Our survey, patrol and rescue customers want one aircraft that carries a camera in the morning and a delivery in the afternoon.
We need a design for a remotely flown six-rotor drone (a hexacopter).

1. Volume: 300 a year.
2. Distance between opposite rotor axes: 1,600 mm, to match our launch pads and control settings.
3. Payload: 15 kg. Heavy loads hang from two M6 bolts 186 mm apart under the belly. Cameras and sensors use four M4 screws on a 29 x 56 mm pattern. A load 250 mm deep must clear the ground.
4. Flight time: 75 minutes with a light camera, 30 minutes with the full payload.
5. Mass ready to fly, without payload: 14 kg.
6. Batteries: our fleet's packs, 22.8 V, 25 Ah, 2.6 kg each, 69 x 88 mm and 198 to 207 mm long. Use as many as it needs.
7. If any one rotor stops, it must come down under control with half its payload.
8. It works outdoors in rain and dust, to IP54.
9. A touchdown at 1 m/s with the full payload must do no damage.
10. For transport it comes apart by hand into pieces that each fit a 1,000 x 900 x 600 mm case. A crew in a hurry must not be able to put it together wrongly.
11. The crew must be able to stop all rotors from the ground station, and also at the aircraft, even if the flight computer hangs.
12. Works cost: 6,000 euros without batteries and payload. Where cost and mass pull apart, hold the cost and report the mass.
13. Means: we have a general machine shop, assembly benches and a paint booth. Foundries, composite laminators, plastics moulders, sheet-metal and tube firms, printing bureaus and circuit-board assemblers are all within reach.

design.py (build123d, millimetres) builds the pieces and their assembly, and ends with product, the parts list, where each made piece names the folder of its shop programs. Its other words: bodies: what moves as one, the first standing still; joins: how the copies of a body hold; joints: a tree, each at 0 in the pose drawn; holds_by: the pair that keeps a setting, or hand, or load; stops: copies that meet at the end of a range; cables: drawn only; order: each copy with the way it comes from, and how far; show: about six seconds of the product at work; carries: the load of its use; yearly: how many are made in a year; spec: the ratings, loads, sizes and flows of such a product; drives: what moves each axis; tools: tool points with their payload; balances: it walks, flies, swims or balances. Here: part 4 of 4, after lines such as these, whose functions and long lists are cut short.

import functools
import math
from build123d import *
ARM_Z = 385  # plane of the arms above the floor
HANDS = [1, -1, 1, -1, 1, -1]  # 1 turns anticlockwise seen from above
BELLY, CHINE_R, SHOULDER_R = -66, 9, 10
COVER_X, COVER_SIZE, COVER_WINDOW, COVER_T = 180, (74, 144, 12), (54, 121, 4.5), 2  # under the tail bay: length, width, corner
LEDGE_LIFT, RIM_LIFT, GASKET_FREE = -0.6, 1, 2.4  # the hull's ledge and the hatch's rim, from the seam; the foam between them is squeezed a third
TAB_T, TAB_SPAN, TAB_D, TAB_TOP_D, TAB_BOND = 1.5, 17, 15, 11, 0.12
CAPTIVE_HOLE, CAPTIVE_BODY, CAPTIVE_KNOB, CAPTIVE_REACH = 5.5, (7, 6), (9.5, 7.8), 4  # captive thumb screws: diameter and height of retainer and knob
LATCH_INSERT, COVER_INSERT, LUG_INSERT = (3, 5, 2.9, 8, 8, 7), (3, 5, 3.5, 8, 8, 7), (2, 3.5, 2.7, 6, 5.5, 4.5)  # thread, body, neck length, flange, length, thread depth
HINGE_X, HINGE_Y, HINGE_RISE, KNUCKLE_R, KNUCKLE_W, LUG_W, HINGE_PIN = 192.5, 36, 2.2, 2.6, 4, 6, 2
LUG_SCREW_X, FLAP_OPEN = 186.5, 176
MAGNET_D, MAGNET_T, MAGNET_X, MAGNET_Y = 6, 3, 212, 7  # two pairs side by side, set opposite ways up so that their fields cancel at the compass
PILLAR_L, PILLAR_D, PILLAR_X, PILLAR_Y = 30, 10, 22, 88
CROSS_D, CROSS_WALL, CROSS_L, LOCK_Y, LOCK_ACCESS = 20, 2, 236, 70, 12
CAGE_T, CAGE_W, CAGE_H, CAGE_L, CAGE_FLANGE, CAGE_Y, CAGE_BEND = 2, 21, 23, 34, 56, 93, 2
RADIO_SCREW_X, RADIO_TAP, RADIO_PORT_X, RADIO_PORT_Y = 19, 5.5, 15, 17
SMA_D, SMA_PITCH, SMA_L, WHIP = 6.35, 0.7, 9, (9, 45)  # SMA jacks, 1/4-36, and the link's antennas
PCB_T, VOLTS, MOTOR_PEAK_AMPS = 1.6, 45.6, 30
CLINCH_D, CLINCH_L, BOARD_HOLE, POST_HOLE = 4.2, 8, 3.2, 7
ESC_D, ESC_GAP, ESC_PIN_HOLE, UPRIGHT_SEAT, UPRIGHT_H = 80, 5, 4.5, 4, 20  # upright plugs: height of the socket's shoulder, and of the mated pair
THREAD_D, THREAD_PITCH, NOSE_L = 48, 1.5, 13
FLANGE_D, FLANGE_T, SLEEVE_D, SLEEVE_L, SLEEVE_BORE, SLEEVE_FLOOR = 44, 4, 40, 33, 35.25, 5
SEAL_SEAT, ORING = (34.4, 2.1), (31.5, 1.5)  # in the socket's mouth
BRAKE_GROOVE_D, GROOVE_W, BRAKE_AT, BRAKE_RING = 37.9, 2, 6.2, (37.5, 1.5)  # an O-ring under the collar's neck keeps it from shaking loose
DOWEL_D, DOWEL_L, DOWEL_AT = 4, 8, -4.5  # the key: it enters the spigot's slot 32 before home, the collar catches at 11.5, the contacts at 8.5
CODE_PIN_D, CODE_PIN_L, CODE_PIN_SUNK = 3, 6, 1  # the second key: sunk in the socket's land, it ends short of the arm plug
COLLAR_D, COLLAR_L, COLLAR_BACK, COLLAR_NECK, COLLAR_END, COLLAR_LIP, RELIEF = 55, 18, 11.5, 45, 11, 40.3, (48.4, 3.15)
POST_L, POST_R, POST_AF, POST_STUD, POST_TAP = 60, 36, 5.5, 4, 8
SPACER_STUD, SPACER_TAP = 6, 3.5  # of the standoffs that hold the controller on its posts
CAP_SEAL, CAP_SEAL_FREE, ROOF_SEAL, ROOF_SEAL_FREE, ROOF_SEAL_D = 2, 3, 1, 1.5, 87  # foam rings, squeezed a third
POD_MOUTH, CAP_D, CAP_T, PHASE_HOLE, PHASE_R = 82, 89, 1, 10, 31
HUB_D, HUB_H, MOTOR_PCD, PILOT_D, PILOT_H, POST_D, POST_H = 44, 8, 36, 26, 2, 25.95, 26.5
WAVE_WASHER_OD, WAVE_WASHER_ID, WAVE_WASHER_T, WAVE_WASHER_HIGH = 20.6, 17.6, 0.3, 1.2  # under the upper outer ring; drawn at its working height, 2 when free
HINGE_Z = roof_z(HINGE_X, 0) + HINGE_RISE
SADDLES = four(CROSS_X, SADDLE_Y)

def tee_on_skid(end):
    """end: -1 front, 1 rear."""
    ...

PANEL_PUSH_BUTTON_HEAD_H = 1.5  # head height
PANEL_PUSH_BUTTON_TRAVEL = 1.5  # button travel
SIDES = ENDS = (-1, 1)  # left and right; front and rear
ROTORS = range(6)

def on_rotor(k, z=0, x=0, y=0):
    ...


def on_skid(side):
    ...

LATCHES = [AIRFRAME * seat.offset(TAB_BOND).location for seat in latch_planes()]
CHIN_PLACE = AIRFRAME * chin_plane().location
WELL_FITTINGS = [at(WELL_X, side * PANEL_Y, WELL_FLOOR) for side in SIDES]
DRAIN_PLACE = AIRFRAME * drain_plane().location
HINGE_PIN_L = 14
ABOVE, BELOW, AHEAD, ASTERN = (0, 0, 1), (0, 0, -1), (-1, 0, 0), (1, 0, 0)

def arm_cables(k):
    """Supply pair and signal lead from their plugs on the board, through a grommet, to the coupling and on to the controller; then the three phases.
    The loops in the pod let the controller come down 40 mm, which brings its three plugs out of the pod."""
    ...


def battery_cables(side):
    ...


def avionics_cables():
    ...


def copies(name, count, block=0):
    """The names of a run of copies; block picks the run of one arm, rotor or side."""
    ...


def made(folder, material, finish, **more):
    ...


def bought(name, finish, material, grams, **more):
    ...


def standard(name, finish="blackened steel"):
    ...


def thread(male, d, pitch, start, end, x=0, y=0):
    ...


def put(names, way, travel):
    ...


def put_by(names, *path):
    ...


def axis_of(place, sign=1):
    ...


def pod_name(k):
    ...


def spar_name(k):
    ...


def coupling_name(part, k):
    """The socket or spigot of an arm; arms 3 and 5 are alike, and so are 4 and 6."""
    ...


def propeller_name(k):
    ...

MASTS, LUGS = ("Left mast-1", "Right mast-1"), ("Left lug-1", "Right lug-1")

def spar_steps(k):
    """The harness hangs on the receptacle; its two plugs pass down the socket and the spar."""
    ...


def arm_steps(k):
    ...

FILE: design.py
def gear_steps(s):
    side, n = SIDES[s], s + 1
    steps = [{"put": [f"Skid tube-{n}"]}, *(put(nut, (end, 0, 0), 60) for nut, end in zip(copies("Skid nut", 2, s), ENDS)), put(f"Front skid end-{n}", AHEAD, 30),
             put(f"Skid pin-{n}", axis_of(on_skid(side) * Rot(90, 0, 0)), 20), put(f"Ferrule-{n}", ASTERN, 30), put(f"Rear skid end-{n}", ASTERN, 30)]
    for e, end in enumerate(ENDS):
        up, copy = axis_of(on_skid(side) * tee_on_skid(end)), 2 * s + e + 1
        steps += [put(f"Skid plug-{copy}", (end, 0, 0), 12), put(f"Tee-{copy}", up, 15), put(f"Tee screw-{copy}", up, 32), put(f"Leg-{copy}", up, 22), put(f"Leg insert-{copy}", (0, -side, 0), 26)]
    return [{"group": f"gear {n}", "steps": steps}, put(f"@gear {n}", (0, side, 0), 70), put(copies("Leg screw", 2, s), BELOW, 18), put(copies("Belly bung", 2, s), BELOW, 6)]


def latch_steps(n, way):
    steps = [{"put": [f"Latch tab-{n}"]}, put([f"Latch retainer-{n}", f"Latch screw-{n}"], way, 10)]
    return [{"group": f"latch {n}", "steps": steps}, put(f"@latch {n}", way, 10), put([f"Tab rivet-{n}", f"Rivet mandrel-{n}"], way, 12)]


def seal_steps(seats):
    return [put([f"Seal ring-{n}", f"Seal lip-{n}"], BELOW, 5) for n in seats]


ORDER = [
    {"put": ["Hull-1"]},
    *(put_by(f"Latch insert-{n + 1}", Vector(axis_of(seat)) * -24, (0, 0, 90)) for n, seat in enumerate(LATCHES)), put(copies("Lug insert", 2), BELOW, 160),
    put_by(copies("Cover insert", 6), (0, 0, 8), (-90, 0, 0), (0, 0, 180)), put("Port mesh-1", ABOVE, 180),
    put_by("Backing plate-1", (0, 0, 2), (110, 0, 0), (0, 0, 180)),
    put("Station plate-1", BELOW, 10), *seal_steps(range(1, 5)), put(copies("Nose station screw", 4), BELOW, 15),
    put(["Nose camera-1", "Camera window-1"], axis_of(CHIN_PLACE), 30),
    put("Panel socket-2", BELOW, 20), put("Panel nut-2", ABOVE, 180), put("Socket cap-2", BELOW, 8),
    {"group": "well", "steps": [{"put": ["Service well-1"]}, put(["Arming switch-1", "Arming button-1"], ABOVE, 45), put(["Panel socket-1", *copies("Flap magnet", 2)], ABOVE, 40),
                                put(["Switch nut-1", "Panel nut-1"], BELOW, 25), put("Socket cap-1", ABOVE, 25)]},
    put("@well", ABOVE, 50), put("Drain-1", axis_of(DRAIN_PLACE), 22),
    {"group": "flap", "steps": [{"put": ["Tail flap-1"]}, put(copies("Flap magnet", 2, 1), BELOW, 8), put(list(LUGS), AHEAD, 12), put("Hinge pin-1", (0, -1, 0), 18), put("Hinge pin-2", (0, 1, 0), 18)]},
    put("@flap", ABOVE, 15), put(copies("Lug screw", 2), ABOVE, 12),
    put(list(MASTS), ABOVE, 15), put("Compass-1", ABOVE, 15), put(copies("Antenna", 2), ABOVE, 15), put(copies("Radome", 2), ABOVE, 10),
    {"group": "power", "steps": [{"put": ["Distribution board-1"]}, put(copies("Battery socket", 2), ABOVE, 8), put(copies("Arm outlet", 6), BELOW, 8), put("Stop receiver-1", BELOW, 8)]},
    {"group": "tray", "steps": [{"put": ["Battery tray-1"]}, put(copies("Board standoff", 5), ABOVE, 12), put("Battery pad-1", ABOVE, 5), put("@power", BELOW, 30), put(copies("Board screw", 5), BELOW, 15)]},
    {"group": "skeleton", "steps": [
        {"put": ["Centre board-1"]}, put(copies("Board grommet", 6), ABOVE, 8), put(copies("Saddle", 4), BELOW, 8), put(copies("Saddle screw", 2), ABOVE, 12),
        put(copies("Root block", 6), ABOVE, 8), put(copies("Block pin", 6), ABOVE, 10), put(copies("Block screw", 12), BELOW, 40), put(copies("Pillar", 4), BELOW, 8), put(copies("Pillar screw", 4), ABOVE, 15),
        put(copies("Damper", 4), ABOVE, 8), put("@tray", ABOVE, 80), put(copies("Tray screw", 6), ABOVE, 15),
        put("Top ring-1", ABOVE, 8), put(copies("Ring screw", 12), ABOVE, 15), *(put(f"Battery bumper-{e + 1}", (-end, 0, 0), 8) for e, end in enumerate(ENDS))]},
    put_by("@skeleton", (0, 0, 1), (17, 0, 0), (0, 0, 84), (-15, 0, 0), (0, 0, 100)),
    put(["Station plate-2", *copies("Payload bracket", 2)], BELOW, 10), *seal_steps(range(5, 17)),
    put(copies("Tail station screw", 4) + copies("Floor screw", 4) + copies("Bracket screw", 4), BELOW, 40),
    put(copies("Cross tube", 2), (0, -1, 0), 260), put(copies("Cross pin", 2), ABOVE, 130),
    *(step for k in ROTORS for step in spar_steps(k)),
    *(put_by(copies("Lead plug", 3, s), (0, 9 * side, 0), (0, 0, 150)) for s, side in enumerate(SIDES)),  # threaded down through their grommets, and mated through the centre board's window
    put_by("Flight controller-1", (0, 0, 1), (60, 0, 0), (0, 0, 120)),
    {"group": "cover", "steps": [{"put": ["Belly cover-1"]}, put(["Cover seal-1", "Radio-1", "Positioning receiver-1"], ABOVE, 15), put(["Heat sink-1", *copies("Radio screw", 2), *copies("Radio antenna", 2)], BELOW, 12)]},
    put("@cover", BELOW, 30), put(copies("Cover screw", 6), BELOW, 10),
    *gear_steps(0), *gear_steps(1),
    *(step for k in ROTORS for step in arm_steps(k)),
    put([propeller_name(k) for k in ROTORS], ABOVE, 25), put(copies("Clamp disc", 6), ABOVE, 8), put(copies("Propeller screw", 24), ABOVE, 25),
    *(put(pack, ABOVE, 140) for pack in copies("Battery", 2)), {"put": copies("Battery strap", 2), "in_place": "threaded"}, put(copies("Battery plug", 2), ABOVE, 120),
    put("Hatch gasket-1", ABOVE, 70), put("Hatch-1", ABOVE, 80),
    *(step for n, seat in enumerate(LATCHES, 1) for step in latch_steps(n, axis_of(seat))),
]


def arm_joins(k):
    n, socket, spigot = k + 1, coupling_name("socket", k), coupling_name("spigot", k)
    bonded = [(socket, "Hull-1"), (socket, spar_name(k)), (spar_name(k), f"Root block-{n}"), (f"Root block-{n}", "Centre board-1"), (f"Root block-{n}", "Top ring-1"),
              (f"Arm receptacle-{n}", socket), (f"Arm plug-{n}", spigot), (f"Arm tube-{n}", spigot), (pod_name(k), f"Arm tube-{n}"), (f"Motor block-{n}", f"Arm tube-{n}"), (f"Stator-{n}", f"Motor base-{n}"), (f"Magnet ring-{n}", f"Bell-{n}")]
    bonded += [(f"Arm dowel-{n}", socket), (f"Code pin-{n}", socket), (f"Retainer screw-{n}", f"Motor shaft-{n}")]  # retaining and thread-locking compound
    bonded += [(f"{name}-{n}", f"Pod cap-{n}") for name in ("Thermal pad", "Cap seal", "Vent patch")] + [(f"Roof seal-{n}", pod_name(k))]  # self-adhesive
    pressed = [(f"Motor shaft-{n}", f"Bell-{n}"), (copies("Bearing outer ring", 2, k)[0], f"Motor base-{n}")]  # a head or a shoulder takes the thrust of each
    pressed += [(f"{pin} pin-{n}", seat) for pin, seat in (("Block", f"Root block-{n}"), ("Spar", socket), ("Sleeve", spigot), ("Mount", f"Motor block-{n}"))]
    pressed += [(f"{plug}-{n}", f"{socket}-{n}") for plug, socket in (("Lead plug", "Arm outlet"), ("Supply plug", "Controller inlet"), ("Phase plug", "Phase outlet"))]  # held by their sprung contacts, and pulled by hand
    soldered = [(f"Arm outlet-{n}", "Distribution board-1"), (f"Controller inlet-{n}", f"Speed controller-{n}"), (f"Phase outlet-{n}", f"Speed controller-{n}")]
    return [[*pair, "glue"] for pair in bonded] + [[*pair, "press"] for pair in pressed] + [[*pair, "solder"] for pair in soldered]


def side_joins(s):
    n = s + 1
    bonded = [(f"Front skid end-{n}", f"Skid tube-{n}"), (f"Ferrule-{n}", f"Skid tube-{n}"), (f"Rear skid end-{n}", f"Ferrule-{n}"), (MASTS[s], "Hull-1"), (f"Antenna-{n}", MASTS[s]), (f"Radome-{n}", MASTS[s]), (LUGS[s], "Hull-1")]
    bonded += [(name, f"Skid tube-{n}") for name in (*copies("Tee", 2, s), *copies("Skid nut", 2, s))] + list(zip(copies("Leg", 2, s), copies("Tee", 2, s)))
    bonded += [(f"Flap magnet-{n}", "Service well-1"), (f"Flap magnet-{n + 2}", "Tail flap-1")]
    bonded += [(f"Hinge pin-{n}", LUGS[s]), (f"Battery bumper-{n}", "Top ring-1"), *zip(copies("Leg insert", 2, s), copies("Leg", 2, s))]
    pressed = [(f"Skid pin-{n}", f"Skid tube-{n}"), (f"Cross pin-{n}", f"Saddle-{n + 2}"), (f"Socket cap-{n}", f"Panel socket-{n}"), *zip(copies("Skid plug", 2, s), (f"Front skid end-{n}", f"Rear skid end-{n}"))]
    pressed += [(f"Battery plug-{n}", f"Battery socket-{n}")]  # held by its sprung contacts, and pulled by hand
    return [*([*pair, "glue"] for pair in bonded), *([*pair, "press"] for pair in pressed), *([bung, "Hull-1", "snap"] for bung in copies("Belly bung", 2, s)), [f"Battery socket-{n}", "Distribution board-1", "solder"]]


JOINS = [
    *(join for k in ROTORS for join in arm_joins(k)), *side_joins(0), *side_joins(1),
    *([name, "Hull-1", "glue"] for name in ("Nose camera-1", "Service well-1", "Drain-1", *copies("Latch insert", 4), *copies("Cover insert", 6), *copies("Lug insert", 2))),
    *([name, "Hull-1", "glue"] for name in ("Hatch gasket-1", "Port mesh-1")),  # self-adhesive
    *([name, "Belly cover-1", "glue"] for name in ("Cover seal-1", "Positioning receiver-1", "Heat sink-1")),  # by tape; the last two by the kind that conducts heat
    *([name, "Hull-1", "glue"] for name in ("Backing plate-1", *copies("Saddle", 4), *copies("Pillar", 4), *copies("Cross tube", 2))),  # bedded in epoxy, which seals their holes
    *([name, "Hull-1", "glue"] for name in (*copies("Payload bracket", 2), *copies("Station plate", 2), "Panel socket-2")),  # bedded in sealant
    *([name, "Service well-1", "glue"] for name in ("Arming switch-1", "Panel socket-1", "Drain-1")),  # bedded in sealant
    *([*pair, "press"] for pair in zip(copies("Latch retainer", 4), copies("Latch tab", 4))),  # self-clinching
    *([name, "Hatch-1", "glue"] for name in copies("Latch tab", 4)),
    *([*pair, "press"] for pair in zip(copies("Rivet mandrel", 4), copies("Tab rivet", 4))),
    *([name, "Battery tray-1", "press"] for name in copies("Board standoff", 5)),  # self-clinching
    *([f"Saddle-{n + 1}", name, "glue"] for n, (x, _) in enumerate(SADDLES) for name in ("Centre board-1", f"Cross tube-{1 + (x > 0)}")),
    *([strap, pack, "tie"] for strap in copies("Battery strap", 2) for pack in copies("Battery", 2)),  # drawn tight through a buckle and closed by hook and loop
    *([pad, name, "glue"] for pad in copies("Damper", 4) for name in ("Centre board-1", "Flight controller-1")),  # self-adhesive
    ["Compass-1", "Left mast-1", "glue"], ["Battery pad-1", "Battery tray-1", "glue"],
    ["Stop receiver-1", "Distribution board-1", "solder"],
]

ALUMINIUM, STRONG_ALLOY, BLACK, ANODISED = "aluminium 6061-T6", "aluminium 7075-T6", "#17171a paint", "#202022 anodised aluminium"
MOTOR = "frameless outrunner motor 8610, 36 slots, 42 poles, 100 KV, 48 V, 1.9 N m rated, 3.4 N m peak"
CAMERA = "HD nose camera, 16 mm barrel, 5 V 1 W"
COUPLING = "round keyed blind-mate connector 28 mm, 2 x 60 A and 3 signal contacts"
PROPELLER = "carbon-epoxy propeller 28 x 9.2 inch, balanced, four M3 on a 23 mm circle"
LATCH = "captive panel screw M3, self-clinching, spring-loaded, knurled knob"
BATTERY_PLUG = "QS8 anti-spark connector, 110 A, 200 A peak"
BUTTON, RIVET = "panel push button 12 mm, latching, flush, 2 A, IP65", "blind rivet 3 x 8, dome, aluminium, grip 3.5 to 5"
BONDED_SEAL = "bonded seal M4, 4.5 x 7 x 1, NBR"
PANEL_THREAD = [thread(True, 12, 0.75, 0, -12)]
SOCKET_THREAD = [thread(True, THREAD_D, THREAD_PITCH, NOSE_L, 0)]
ROTOR_PIECES = ("Bell", "Magnet ring", "Motor shaft", "Shaft spacer", "Bearing sleeve", "Retainer", "Retainer screw", "Clamp disc")
ROTOR_NAMES = [f"rotor {k + 1}" for k in ROTORS]

product = {
    "name": "Hexacopter, 1600 mm wheelbase",
    "yearly": 300,
    "balances": True,
    "pieces": {
        "Hull": made("hull", "PA6", BLACK),
        "Hatch": made("hatch", "ASA", BLACK),
        "Latch tab": made("latch_tab", "aluminium 5052-H32", ANODISED),
        "Service well": made("service_well", "resin", BLACK),
        "Drain": made("drain", ALUMINIUM, ANODISED),
        "Belly cover": made("belly_cover", ALUMINIUM, ANODISED),
        "Cover seal": made("cover_seal", "foam", "black foam"),
        "Tail flap": made("tail_flap", "resin", BLACK),
        "Left lug": made("left_lug", "resin", BLACK),
        "Right lug": made("right_lug", "resin", BLACK),
        "Left mast": made("left_mast", "resin", BLACK),
        "Right mast": made("right_mast", "resin", BLACK),
        "Radome": made("radome", "resin", BLACK),
        "Centre board": made("centre_board", ALUMINIUM, ANODISED),
        "Top ring": made("top_ring", ALUMINIUM, ANODISED),
        "Root block": made("root_block", ALUMINIUM, "aluminium"),
        "Saddle": made("saddle", ALUMINIUM, "aluminium"),
        "Cross tube": made("cross_tube", STRONG_ALLOY, ANODISED),
        "Payload bracket": made("payload_bracket", "aluminium 5052-H32", ANODISED),
        "Station plate": made("station_plate", ALUMINIUM, ANODISED),
        "Backing plate": made("backing_plate", ALUMINIUM, "aluminium"),
        "Battery tray": made("battery_tray", ALUMINIUM, ANODISED),
        "Battery pad": made("battery_pad", "foam", "dark grey foam"),
        "Distribution board": made("distribution_board", "FR4", "green"),
        "Side spar": made("side_spar", ALUMINIUM, ANODISED),
        "Corner spar": made("corner_spar", ALUMINIUM, ANODISED),
        "Front right socket": made("front_right_socket", ALUMINIUM, ANODISED, threads=SOCKET_THREAD),
        "Front left socket": made("front_left_socket", ALUMINIUM, ANODISED, threads=SOCKET_THREAD),
        "Anticlockwise socket": made("anticlockwise_socket", ALUMINIUM, ANODISED, threads=SOCKET_THREAD),
        "Clockwise socket": made("clockwise_socket", ALUMINIUM, ANODISED, threads=SOCKET_THREAD),
        "Front right spigot": made("front_right_spigot", ALUMINIUM, ANODISED),
        "Front left spigot": made("front_left_spigot", ALUMINIUM, ANODISED),
        "Anticlockwise spigot": made("anticlockwise_spigot", ALUMINIUM, ANODISED),
        "Clockwise spigot": made("clockwise_spigot", ALUMINIUM, ANODISED),
        "Collar": made("collar", ALUMINIUM, ANODISED, threads=[thread(False, THREAD_D, THREAD_PITCH, -COLLAR_BACK, FLANGE_T - RELIEF[1])]),
        "Arm tube": made("arm_tube", ALUMINIUM, BLACK),
        "Front pod": made("pod", "PA6", "#a5130e paint"),
        "Pod": made("pod", "PA6", BLACK),
        "Motor block": made("motor_block", ALUMINIUM, "aluminium"),
        "Motor plate": made("motor_plate", ALUMINIUM, "aluminium"),
        "Pod cap": made("pod_cap", ALUMINIUM, ANODISED),
        "Speed controller": made("speed_controller", "FR4", "green"),
        "Motor base": made("motor_base", ALUMINIUM, ANODISED),
        "Bell": made("bell", ALUMINIUM, ANODISED),
        "Motor shaft": made("motor_shaft", "stainless steel 420", "stainless steel"),
        "Bearing sleeve": made("bearing_sleeve", ALUMINIUM, "aluminium"),
        "Clamp disc": made("clamp_disc", ALUMINIUM, ANODISED),
        "Leg": made("leg", STRONG_ALLOY, BLACK),
        "Leg insert": made("leg_insert", ALUMINIUM, "aluminium"),
        "Tee": made("tee", "PA6-GF30", "black plastic"),
        "Skid tube": made("skid_tube", STRONG_ALLOY, ANODISED),
        "Skid nut": made("skid_nut", ALUMINIUM, "aluminium"),
        "Front skid end": made("front_skid_end", STRONG_ALLOY, ANODISED),
        "Rear skid end": made("rear_skid_end", STRONG_ALLOY, ANODISED),
        "Ferrule": made("ferrule", STRONG_ALLOY, "clear anodised aluminium"),
        "Anticlockwise propeller": bought(PROPELLER + ", anticlockwise", "#242426 plastic", "carbon fibre epoxy", 90),
        "Clockwise propeller": bought(PROPELLER + ", clockwise", "#242426 plastic", "carbon fibre epoxy", 90),
        "Stator": bought(MOTOR, "steel", "laminated silicon steel", 105),  # on a spoked aluminium carrier, drawn in one with it
        "Winding": bought(MOTOR, "copper", "copper", 62),
        "Magnet ring": bought(MOTOR, "nickel", "steel ring with neodymium magnets", 80),
        "Bearing outer ring": standard("BEARING 6801", "steel"),  # the sealed kind, 2RS
        "Bearing inner ring": standard("BEARING 6801", "steel"),
        "Wave washer": bought(f"wave spring washer for bearing 6801, {WAVE_WASHER_OD} x {WAVE_WASHER_ID} x {WAVE_WASHER_T}, 25 N", "bright steel", "spring steel", 0.22, flexible=True),
        "Shaft spacer": bought("precision spacer ring 12 x 15 x 1", "steel", "stainless steel 304", 0.5),
        "Retainer": bought("large washer ISO7093 M5, 15 x 1", "steel", "stainless steel 304", 1.2),
        "Controller post": bought("male-female hexagon standoff M3 x 60 + 4, 5.5 across flats, aluminium", "red anodised aluminium", "aluminium", 4.2, threads=[thread(True, 3, 0.5, 0, -POST_STUD), thread(False, 3, 0.5, POST_L, POST_L - POST_TAP)]),
        "Controller spacer": bought("brass board spacer, hexagon 5.5, 5 long, M3 stud 6 long and M3 hole 3.5 deep", "brass", "brass", 1.23, threads=[thread(True, 3, 0.5, 0, -SPACER_STUD), thread(False, 3, 0.5, ESC_GAP, ESC_GAP - SPACER_TAP)]),
        "Controller inlet": bought("XT60 upright board socket, male, 60 A", "yellow plastic", "PA6", 3.3),
        "Supply plug": bought("XT60 lead plug, female, 60 A", "yellow plastic", "PA6", 3.5),
        "Phase outlet": bought("MR60 upright board socket, three poles, female, 60 A", "yellow plastic", "PA6", 4.5),
        "Phase plug": bought("MR60 lead plug, three poles, male, 60 A", "yellow plastic", "PA6", 5),
        "Thermal pad": bought("soft thermal gap pad 30 x 44 x 5.5, 3 W/mK, self-adhesive", "light blue rubber", "silicone", 17),  # drawn as squeezed
        "Cap seal": bought(f"self-adhesive EPDM foam ring {CAP_D} x {POD_MOUTH + 1} x {CAP_SEAL_FREE}", "black foam", "foam", 0.4),
        "Roof seal": bought(f"self-adhesive EPDM foam ring {ROOF_SEAL_D} x {POD_MOUTH} x {ROOF_SEAL_FREE}", "black foam", "foam", 0.2),
        "Vent patch": bought("self-adhesive vent patch 8 mm, membrane on a polyester ring, IP67", "white plastic", "PET", 0.02),
        "Port mesh": bought("self-adhesive vent disc 30 mm, water-repellent polyester mesh, IP54", "black plastic", "PET", 0.1),
        "Arm receptacle": bought(COUPLING + ", receptacle", "yellow plastic", "PA6-GF30", 16),
        "Arm plug": bought(COUPLING + ", plug", "yellow plastic", "PA6-GF30", 15),
        "Spigot seal": {"bought": f"ORING {ORING[0]}x{ORING[1]}", "finish": "black rubber", "material": "rubber NBR"},
        "Collar brake": {"bought": f"ORING {BRAKE_RING[0]}x{BRAKE_RING[1]}", "finish": "black rubber", "material": "rubber NBR"},
        "Arm outlet": bought("XT60PW-F board socket, 60 A", "yellow plastic", "PA6", 4),
        "Lead plug": bought("XT60 lead plug, male, 60 A", "yellow plastic", "PA6", 3.5),
        "Stop receiver": bought("868 MHz stop receiver module, coded to its hand-held 10 mW transmitter, latching output, built-in antenna, -105 dBm, 5 V 0.1 W", "green", "FR4", 5),
        "Arm dowel": standard(f"ISO2338 {DOWEL_D}x{DOWEL_L}", "steel"),
        "Code pin": bought(f"parallel pin {CODE_PIN_D} x {CODE_PIN_L}, stainless steel", "stainless steel", "stainless steel 304", 0.33),
        **dict.fromkeys(("Block pin", "Spar pin", "Sleeve pin", "Mount pin"), bought("slotted spring pin ISO 8752 3 x 6, heavy duty, 6.32 kN", "stainless steel", "stainless spring steel 301", 0.2, flexible=True)),
        "Cross pin": bought("slotted spring pin ISO 8752 3 x 12, heavy duty, 6.32 kN", "stainless steel", "stainless spring steel 301", 0.41, flexible=True),
        "Battery": bought("lithium polymer pack 6S HV, 22.8 V, 25 Ah, 10 C, with protection and thermistor", "#3a4a66 plastic", "lithium polymer cells", 2600),
        "Battery socket": bought(BATTERY_PLUG + ", board socket", "yellow plastic", "PA6-GF30", 18),
        "Battery plug": bought(BATTERY_PLUG + ", lead plug", "yellow plastic", "PA6-GF30", 22),
        "Battery strap": bought("hook-and-loop battery strap 20 x 550", "black fabric", "fabric", 9),
        "Battery bumper": bought("EPDM foam edge guard 15 x 18 for 2.5 mm sheet, 28 long", "black foam", "foam", 0.9),
        "Flight controller": bought("flight controller with gyroscopes, accelerometers and barometer, 5 V 3 W", "dark grey plastic", "aluminium case", 70),
        "Damper": bought("vibration damping gel pad 12 x 12 x 6, adhesive on both faces", "blue rubber", "silicone", 0.9),
        "Radio": bought("COFDM command and 1080p video radio, two video inputs and a kill output, 12 V 8 W, cooled through its base", "grey anodised aluminium", "aluminium case", 95,
                        threads=[hole for end in ENDS for hole in (thread(False, 3, 0.5, 0, RADIO_TAP, end * RADIO_SCREW_X), thread(True, SMA_D, SMA_PITCH, -COVER_T, -SMA_L, end * RADIO_PORT_X, RADIO_PORT_Y))]),
        "Radio antenna": bought("rubber stub antenna 2.4 GHz, SMA, 45 long, sealing on its base", "black plastic", "TPU", 5, threads=[thread(False, SMA_D, SMA_PITCH, 0, 1 - SMA_L)]),
        "Heat sink": bought("extruded heat sink 50 x 50 x 10, with thermal tape", ANODISED, "aluminium", 24),
        "Positioning receiver": bought("two-antenna RTK satellite receiver with a compass port, 5 V 1.5 W", "dark grey plastic", "aluminium case", 45),
        "Antenna": bought("active satellite patch antenna on its ground plane", "beige ceramic", "ceramic", 24),
        "Compass": bought("three-axis magnetometer module 14 x 14, 5 V 0.05 W", "green", "FR4", 1.5),
        "Nose camera": bought(CAMERA, "black plastic", "aluminium case", 12),
        "Camera window": bought(CAMERA, "grey glass", "glass", 0.6),
        "Arming switch": bought(BUTTON, "stainless steel", "stainless steel 304", 5.0, threads=PANEL_THREAD),
        "Arming button": bought(BUTTON, "stainless steel", "stainless steel 304", 0.8),
        "Switch nut": bought(BUTTON, "nickel", "nickel brass", 1.1, threads=[thread(False, 12, 0.75, -2, -5)]),
        "Panel socket": bought("circular panel socket 12 mm, 12 pins, 2 A, IP67", "nickel", "nickel brass", 7, threads=PANEL_THREAD),
        "Socket cap": bought("rubber dust cap for a 15 mm socket", "black rubber", "rubber", 0.6),
        "Panel nut": bought("panel nut M12 x 0.75", "nickel", "nickel brass", 1.1, threads=[thread(False, 12, 0.75, 0, -3)]),
        "Hatch gasket": bought(f"self-adhesive EPDM foam tape {GASKET_FREE} mm", "black foam", "foam", 3),
        "Latch insert": bought("flanged closed-end insert M3, 5 x 8, for a 2.9 mm wall", "brass", "brass C360", 1.1, threads=[thread(False, 3, 0.5, 0, -LATCH_INSERT[-1])]),
        "Cover insert": bought("flanged closed-end insert M3, 5 x 8, for a 3.5 mm wall", "brass", "brass C360", 1.1, threads=[thread(False, 3, 0.5, 0, -COVER_INSERT[-1])]),
        "Lug insert": bought("flanged closed-end insert M2, 3.5 x 5.5, for a 2.7 mm wall", "brass", "brass C360", 0.5, threads=[thread(False, 2, 0.4, 0, -LUG_INSERT[-1])]),
        "Latch retainer": bought(LATCH, "stainless steel", "stainless steel 303", 1.2),
        "Latch screw": bought(LATCH, "blackened steel", "stainless steel 303", 2.2, threads=[thread(True, 3, 0.5, -TAB_T, -TAB_T - CAPTIVE_REACH)]),
        "Tab rivet": bought(RIVET, ANODISED, "aluminium AlMg3.5", 0.16, set=True),
        "Rivet mandrel": bought(RIVET, "zinc steel", "mild steel", 0.21, set=True),
        "Flap magnet": standard(f"MAGNET {MAGNET_D}x{MAGNET_T}", "nickel"),
        "Hinge pin": standard(f"ISO2338 {HINGE_PIN}x{HINGE_PIN_L}", "stainless steel"),
        "Skid pin": bought("slotted spring pin ISO 8752 2 x 16, heavy duty, 2.82 kN", "stainless steel", "stainless spring steel 301", 0.24, flexible=True),
        "Skid plug": bought("tube end plug for tube 14 x 1", "black rubber", "rubber", 1.3),
        "Belly bung": bought(f"push-in rubber blanking plug for a {LOCK_ACCESS} mm hole", "black rubber", "rubber", 0.3),
        "Grommet": bought("rubber grommet for a 10 mm hole, 10 x 7, 1.5 mm panel", "black rubber", "rubber", 0.68, flexible=True),
        "Board grommet": bought("rubber grommet for a 25 mm hole, 25 x 19, 2 mm panel", "black rubber", "rubber", 2.99, flexible=True),
        "Seal ring": bought(BONDED_SEAL, "zinc steel", "mild steel", 0.11),
        "Seal lip": bought(BONDED_SEAL, "black rubber", "rubber NBR", 0.01),
        "Pillar": bought("aluminium round spacer M4 x 30, threaded, outside 10", "red anodised aluminium", "aluminium", 5.5, threads=[thread(False, 4, 0.7, 0, PILLAR_L)]),
        "Board standoff": standard(f"STANDOFF M3x{CLINCH_L}", "steel"),
        "Lug screw": standard("ISO4762 M2x5", "stainless steel"),
        **dict.fromkeys(("Block screw", "Ring screw"), standard("ISO4762 M3x10", "stainless steel")),
        **dict.fromkeys(("Pillar screw", "Floor screw", "Tray screw"), standard("ISO7380 M4x10", "stainless steel")),
        **dict.fromkeys(("Bracket screw", "Nose station screw", "Tee screw"), standard("ISO7380 M4x12", "stainless steel")),
        "Tail station screw": standard("ISO7380 M4x16", "stainless steel"),
        **dict.fromkeys(("Board screw", "Cover screw", "Radio screw"), standard("ISO7380 M3x6", "stainless steel")),
        "Leg screw": standard("ISO7380 M5x12", "stainless steel"),
        "Mount screw": standard("ISO10642 M4x12", "stainless steel"),
        "Saddle screw": standard("ISO7380 M4x8", "stainless steel"),
        "Cap screw": standard("ISO4762 M3x4"),
        "Retainer screw": standard("ISO7380 M5x10", "stainless steel"),
        "Motor screw": standard("ISO4762 M4x12", "stainless steel"),
        "Propeller screw": standard("ISO4762 M3x20"),
    },
    "bodies": {
        "frame": ["Hull-1"],  # with the arms and the hatch, which come off by hand once their collars and thumb screws are undone
        **{ROTOR_NAMES[k]: [*(f"{name}-{k + 1}" for name in ROTOR_PIECES), propeller_name(k), *copies("Bearing inner ring", 2, k), *copies("Propeller screw", 4, k)] for k in ROTORS},
        "flap": ["Tail flap-1", *copies("Flap magnet", 2, 1)],
        "button": ["Arming button-1"],
    },
    "joins": JOINS,
    "joints": [
        *({"name": ROTOR_NAMES[k], "type": "hinge", "on": "frame", "moves": ROTOR_NAMES[k], "at": list(on_rotor(k, HUB_H).position), "axis": [0, 0, HANDS[k]]} for k in ROTORS),
        {"name": "flap", "type": "hinge", "on": "frame", "moves": "flap", "at": [HINGE_X, 0, ARM_Z + HINGE_Z], "axis": [0, -1, 0], "range": [0, FLAP_OPEN], "holds_by": "hand"},  # two pairs of magnets keep it shut
        {"name": "arming button", "type": "slide", "on": "frame", "moves": "button", "at": list((WELL_FITTINGS[0] * Pos(0, 0, PANEL_PUSH_BUTTON_HEAD_H)).position), "axis": [0, 0, -1], "range": [0, PANEL_PUSH_BUTTON_TRAVEL]},
    ],
    "stops": [{"joint": "flap", "at": 0, "between": ["Tail flap-1", "Hull-1"]}, {"joint": "flap", "at": FLAP_OPEN, "between": ["Tail flap-1", "Hatch-1"]}],
    # Direct drive: 100 rpm a volt is 0.095 N m an ampere, so 20 A give 1.9 N m and 30 A give 2.8. That turns the propeller at about 3,900 rpm, for which a half-used pack has the 42 V,
    # and gives 82 N a rotor: 3.2 times the weight without payload and 1.6 times with 15 kg, as is usual for a lifter at its limit. With a motor out it flies on with 10 kg at most.
    "drives": [{"joint": ROTOR_NAMES[k], "by": [f"Stator-{k + 1}", f"Magnet ring-{k + 1}"], "rated": 1.9, "peak": 2.8, "speed": 24600, "brake": False} for k in ROTORS],
    "tools": [{"on": "Payload bracket-1", "at": [0, 0, ARM_Z + BELLY - CAGE_H], "payload_kg": 15}],  # it hangs between both brackets
    "carries": [{"on": copies("Payload bracket", 2), "newtons": 150}],
    # Rails:
    #   45.6 V (52 V full), 75 A in loaded hover, 180 A peak: two 6S packs, 8 AWG leads, anti-spark plugs, in series on the distribution board; to each arm a 50 A fuse that breaks 3 kA at 80 V.
    #   12 V 3 A: converter on that board behind a fuse that breaks 1.5 kA; a 1.5 A fuse to the radio, which feeds the nose camera; a 2 A electronic switch to the payload socket.
    #   5 V 2 A: a like converter; to the stop receiver on the same board, and by the loom to the flight controller, which feeds receiver, antennas and compass.
    # Each motor, 30 A peak: 14 AWG pair and signal lead from plugs on the board, through the arm's connector, to plugs on its speed controller; three phase leads from a third plug to the winding.
    #   The controller reads its bridge's current in a shunt, holds it to 30 A and trips at 49 A; a thermistor at the bridge throttles it back. The phase leads are potted in their grommet
    #   No encoder or brake: the controller reads the idle phase, and brakes through its bridge.
    # Sensors: antennas by coaxial leads and the compass by its own to the receiver; receiver and radio by serial leads to the flight controller; camera by its video lead to the radio; the board's shunt by the loom.
    #   The radio's two stub antennas screw straight onto its jacks.
    # Payload socket: switched 12 V on four pins; trigger, servo pulse, serial and CAN from the flight controller on six; video to the radio on two.
    # Start: letting the arming button out only lifts the safety; the rotors are started by radio, once the pilot stands clear.
    # Stop: the arming button, latched in, the radio's kill line or the stop receiver turns off the buffer on the distribution board through which all six throttle signals pass, whatever the flight controller does.
    #   Without its signal each speed controller opens its bridge. A battery plug isolates everything.
    "cables": [*(lead for k in ROTORS for lead in arm_cables(k)), *battery_cables(-1), *battery_cables(1), *avionics_cables()],
    "order": ORDER,
    "show": [
        {"move": {"flap": 110}, "seconds": 0.5},
        {"move": {"arming button": PANEL_PUSH_BUTTON_TRAVEL}, "seconds": 0.2},
        {"move": {"arming button": 0}, "seconds": 0.2},
        {"move": {"flap": 0}, "seconds": 0.5},
        {"move": dict.fromkeys(ROTOR_NAMES, 360), "seconds": 1.2},
        {"move": dict.fromkeys(ROTOR_NAMES, 2160), "seconds": 2.5, "steady": True},
        {"move": {name: 3240 if hand > 0 else 2880 for name, hand in zip(ROTOR_NAMES, HANDS)}, "seconds": 1.2, "steady": True},
    ],
    "spec": {
        "grams": 14000,
        "volts": VOLTS,
        "ip": 54,
        "loads": [*({"on": f"Motor base-{k + 1}", "newtons": 90, "way": [0, 0, 1]} for k in ROTORS[1:3]),  # peak thrust on a corner arm and a side arm; the others are alike
                  *({"on": tube, "newtons": 600} for tube in copies("Cross tube", 2))],  # a touchdown at 1 m/s with the full payload
    },
}
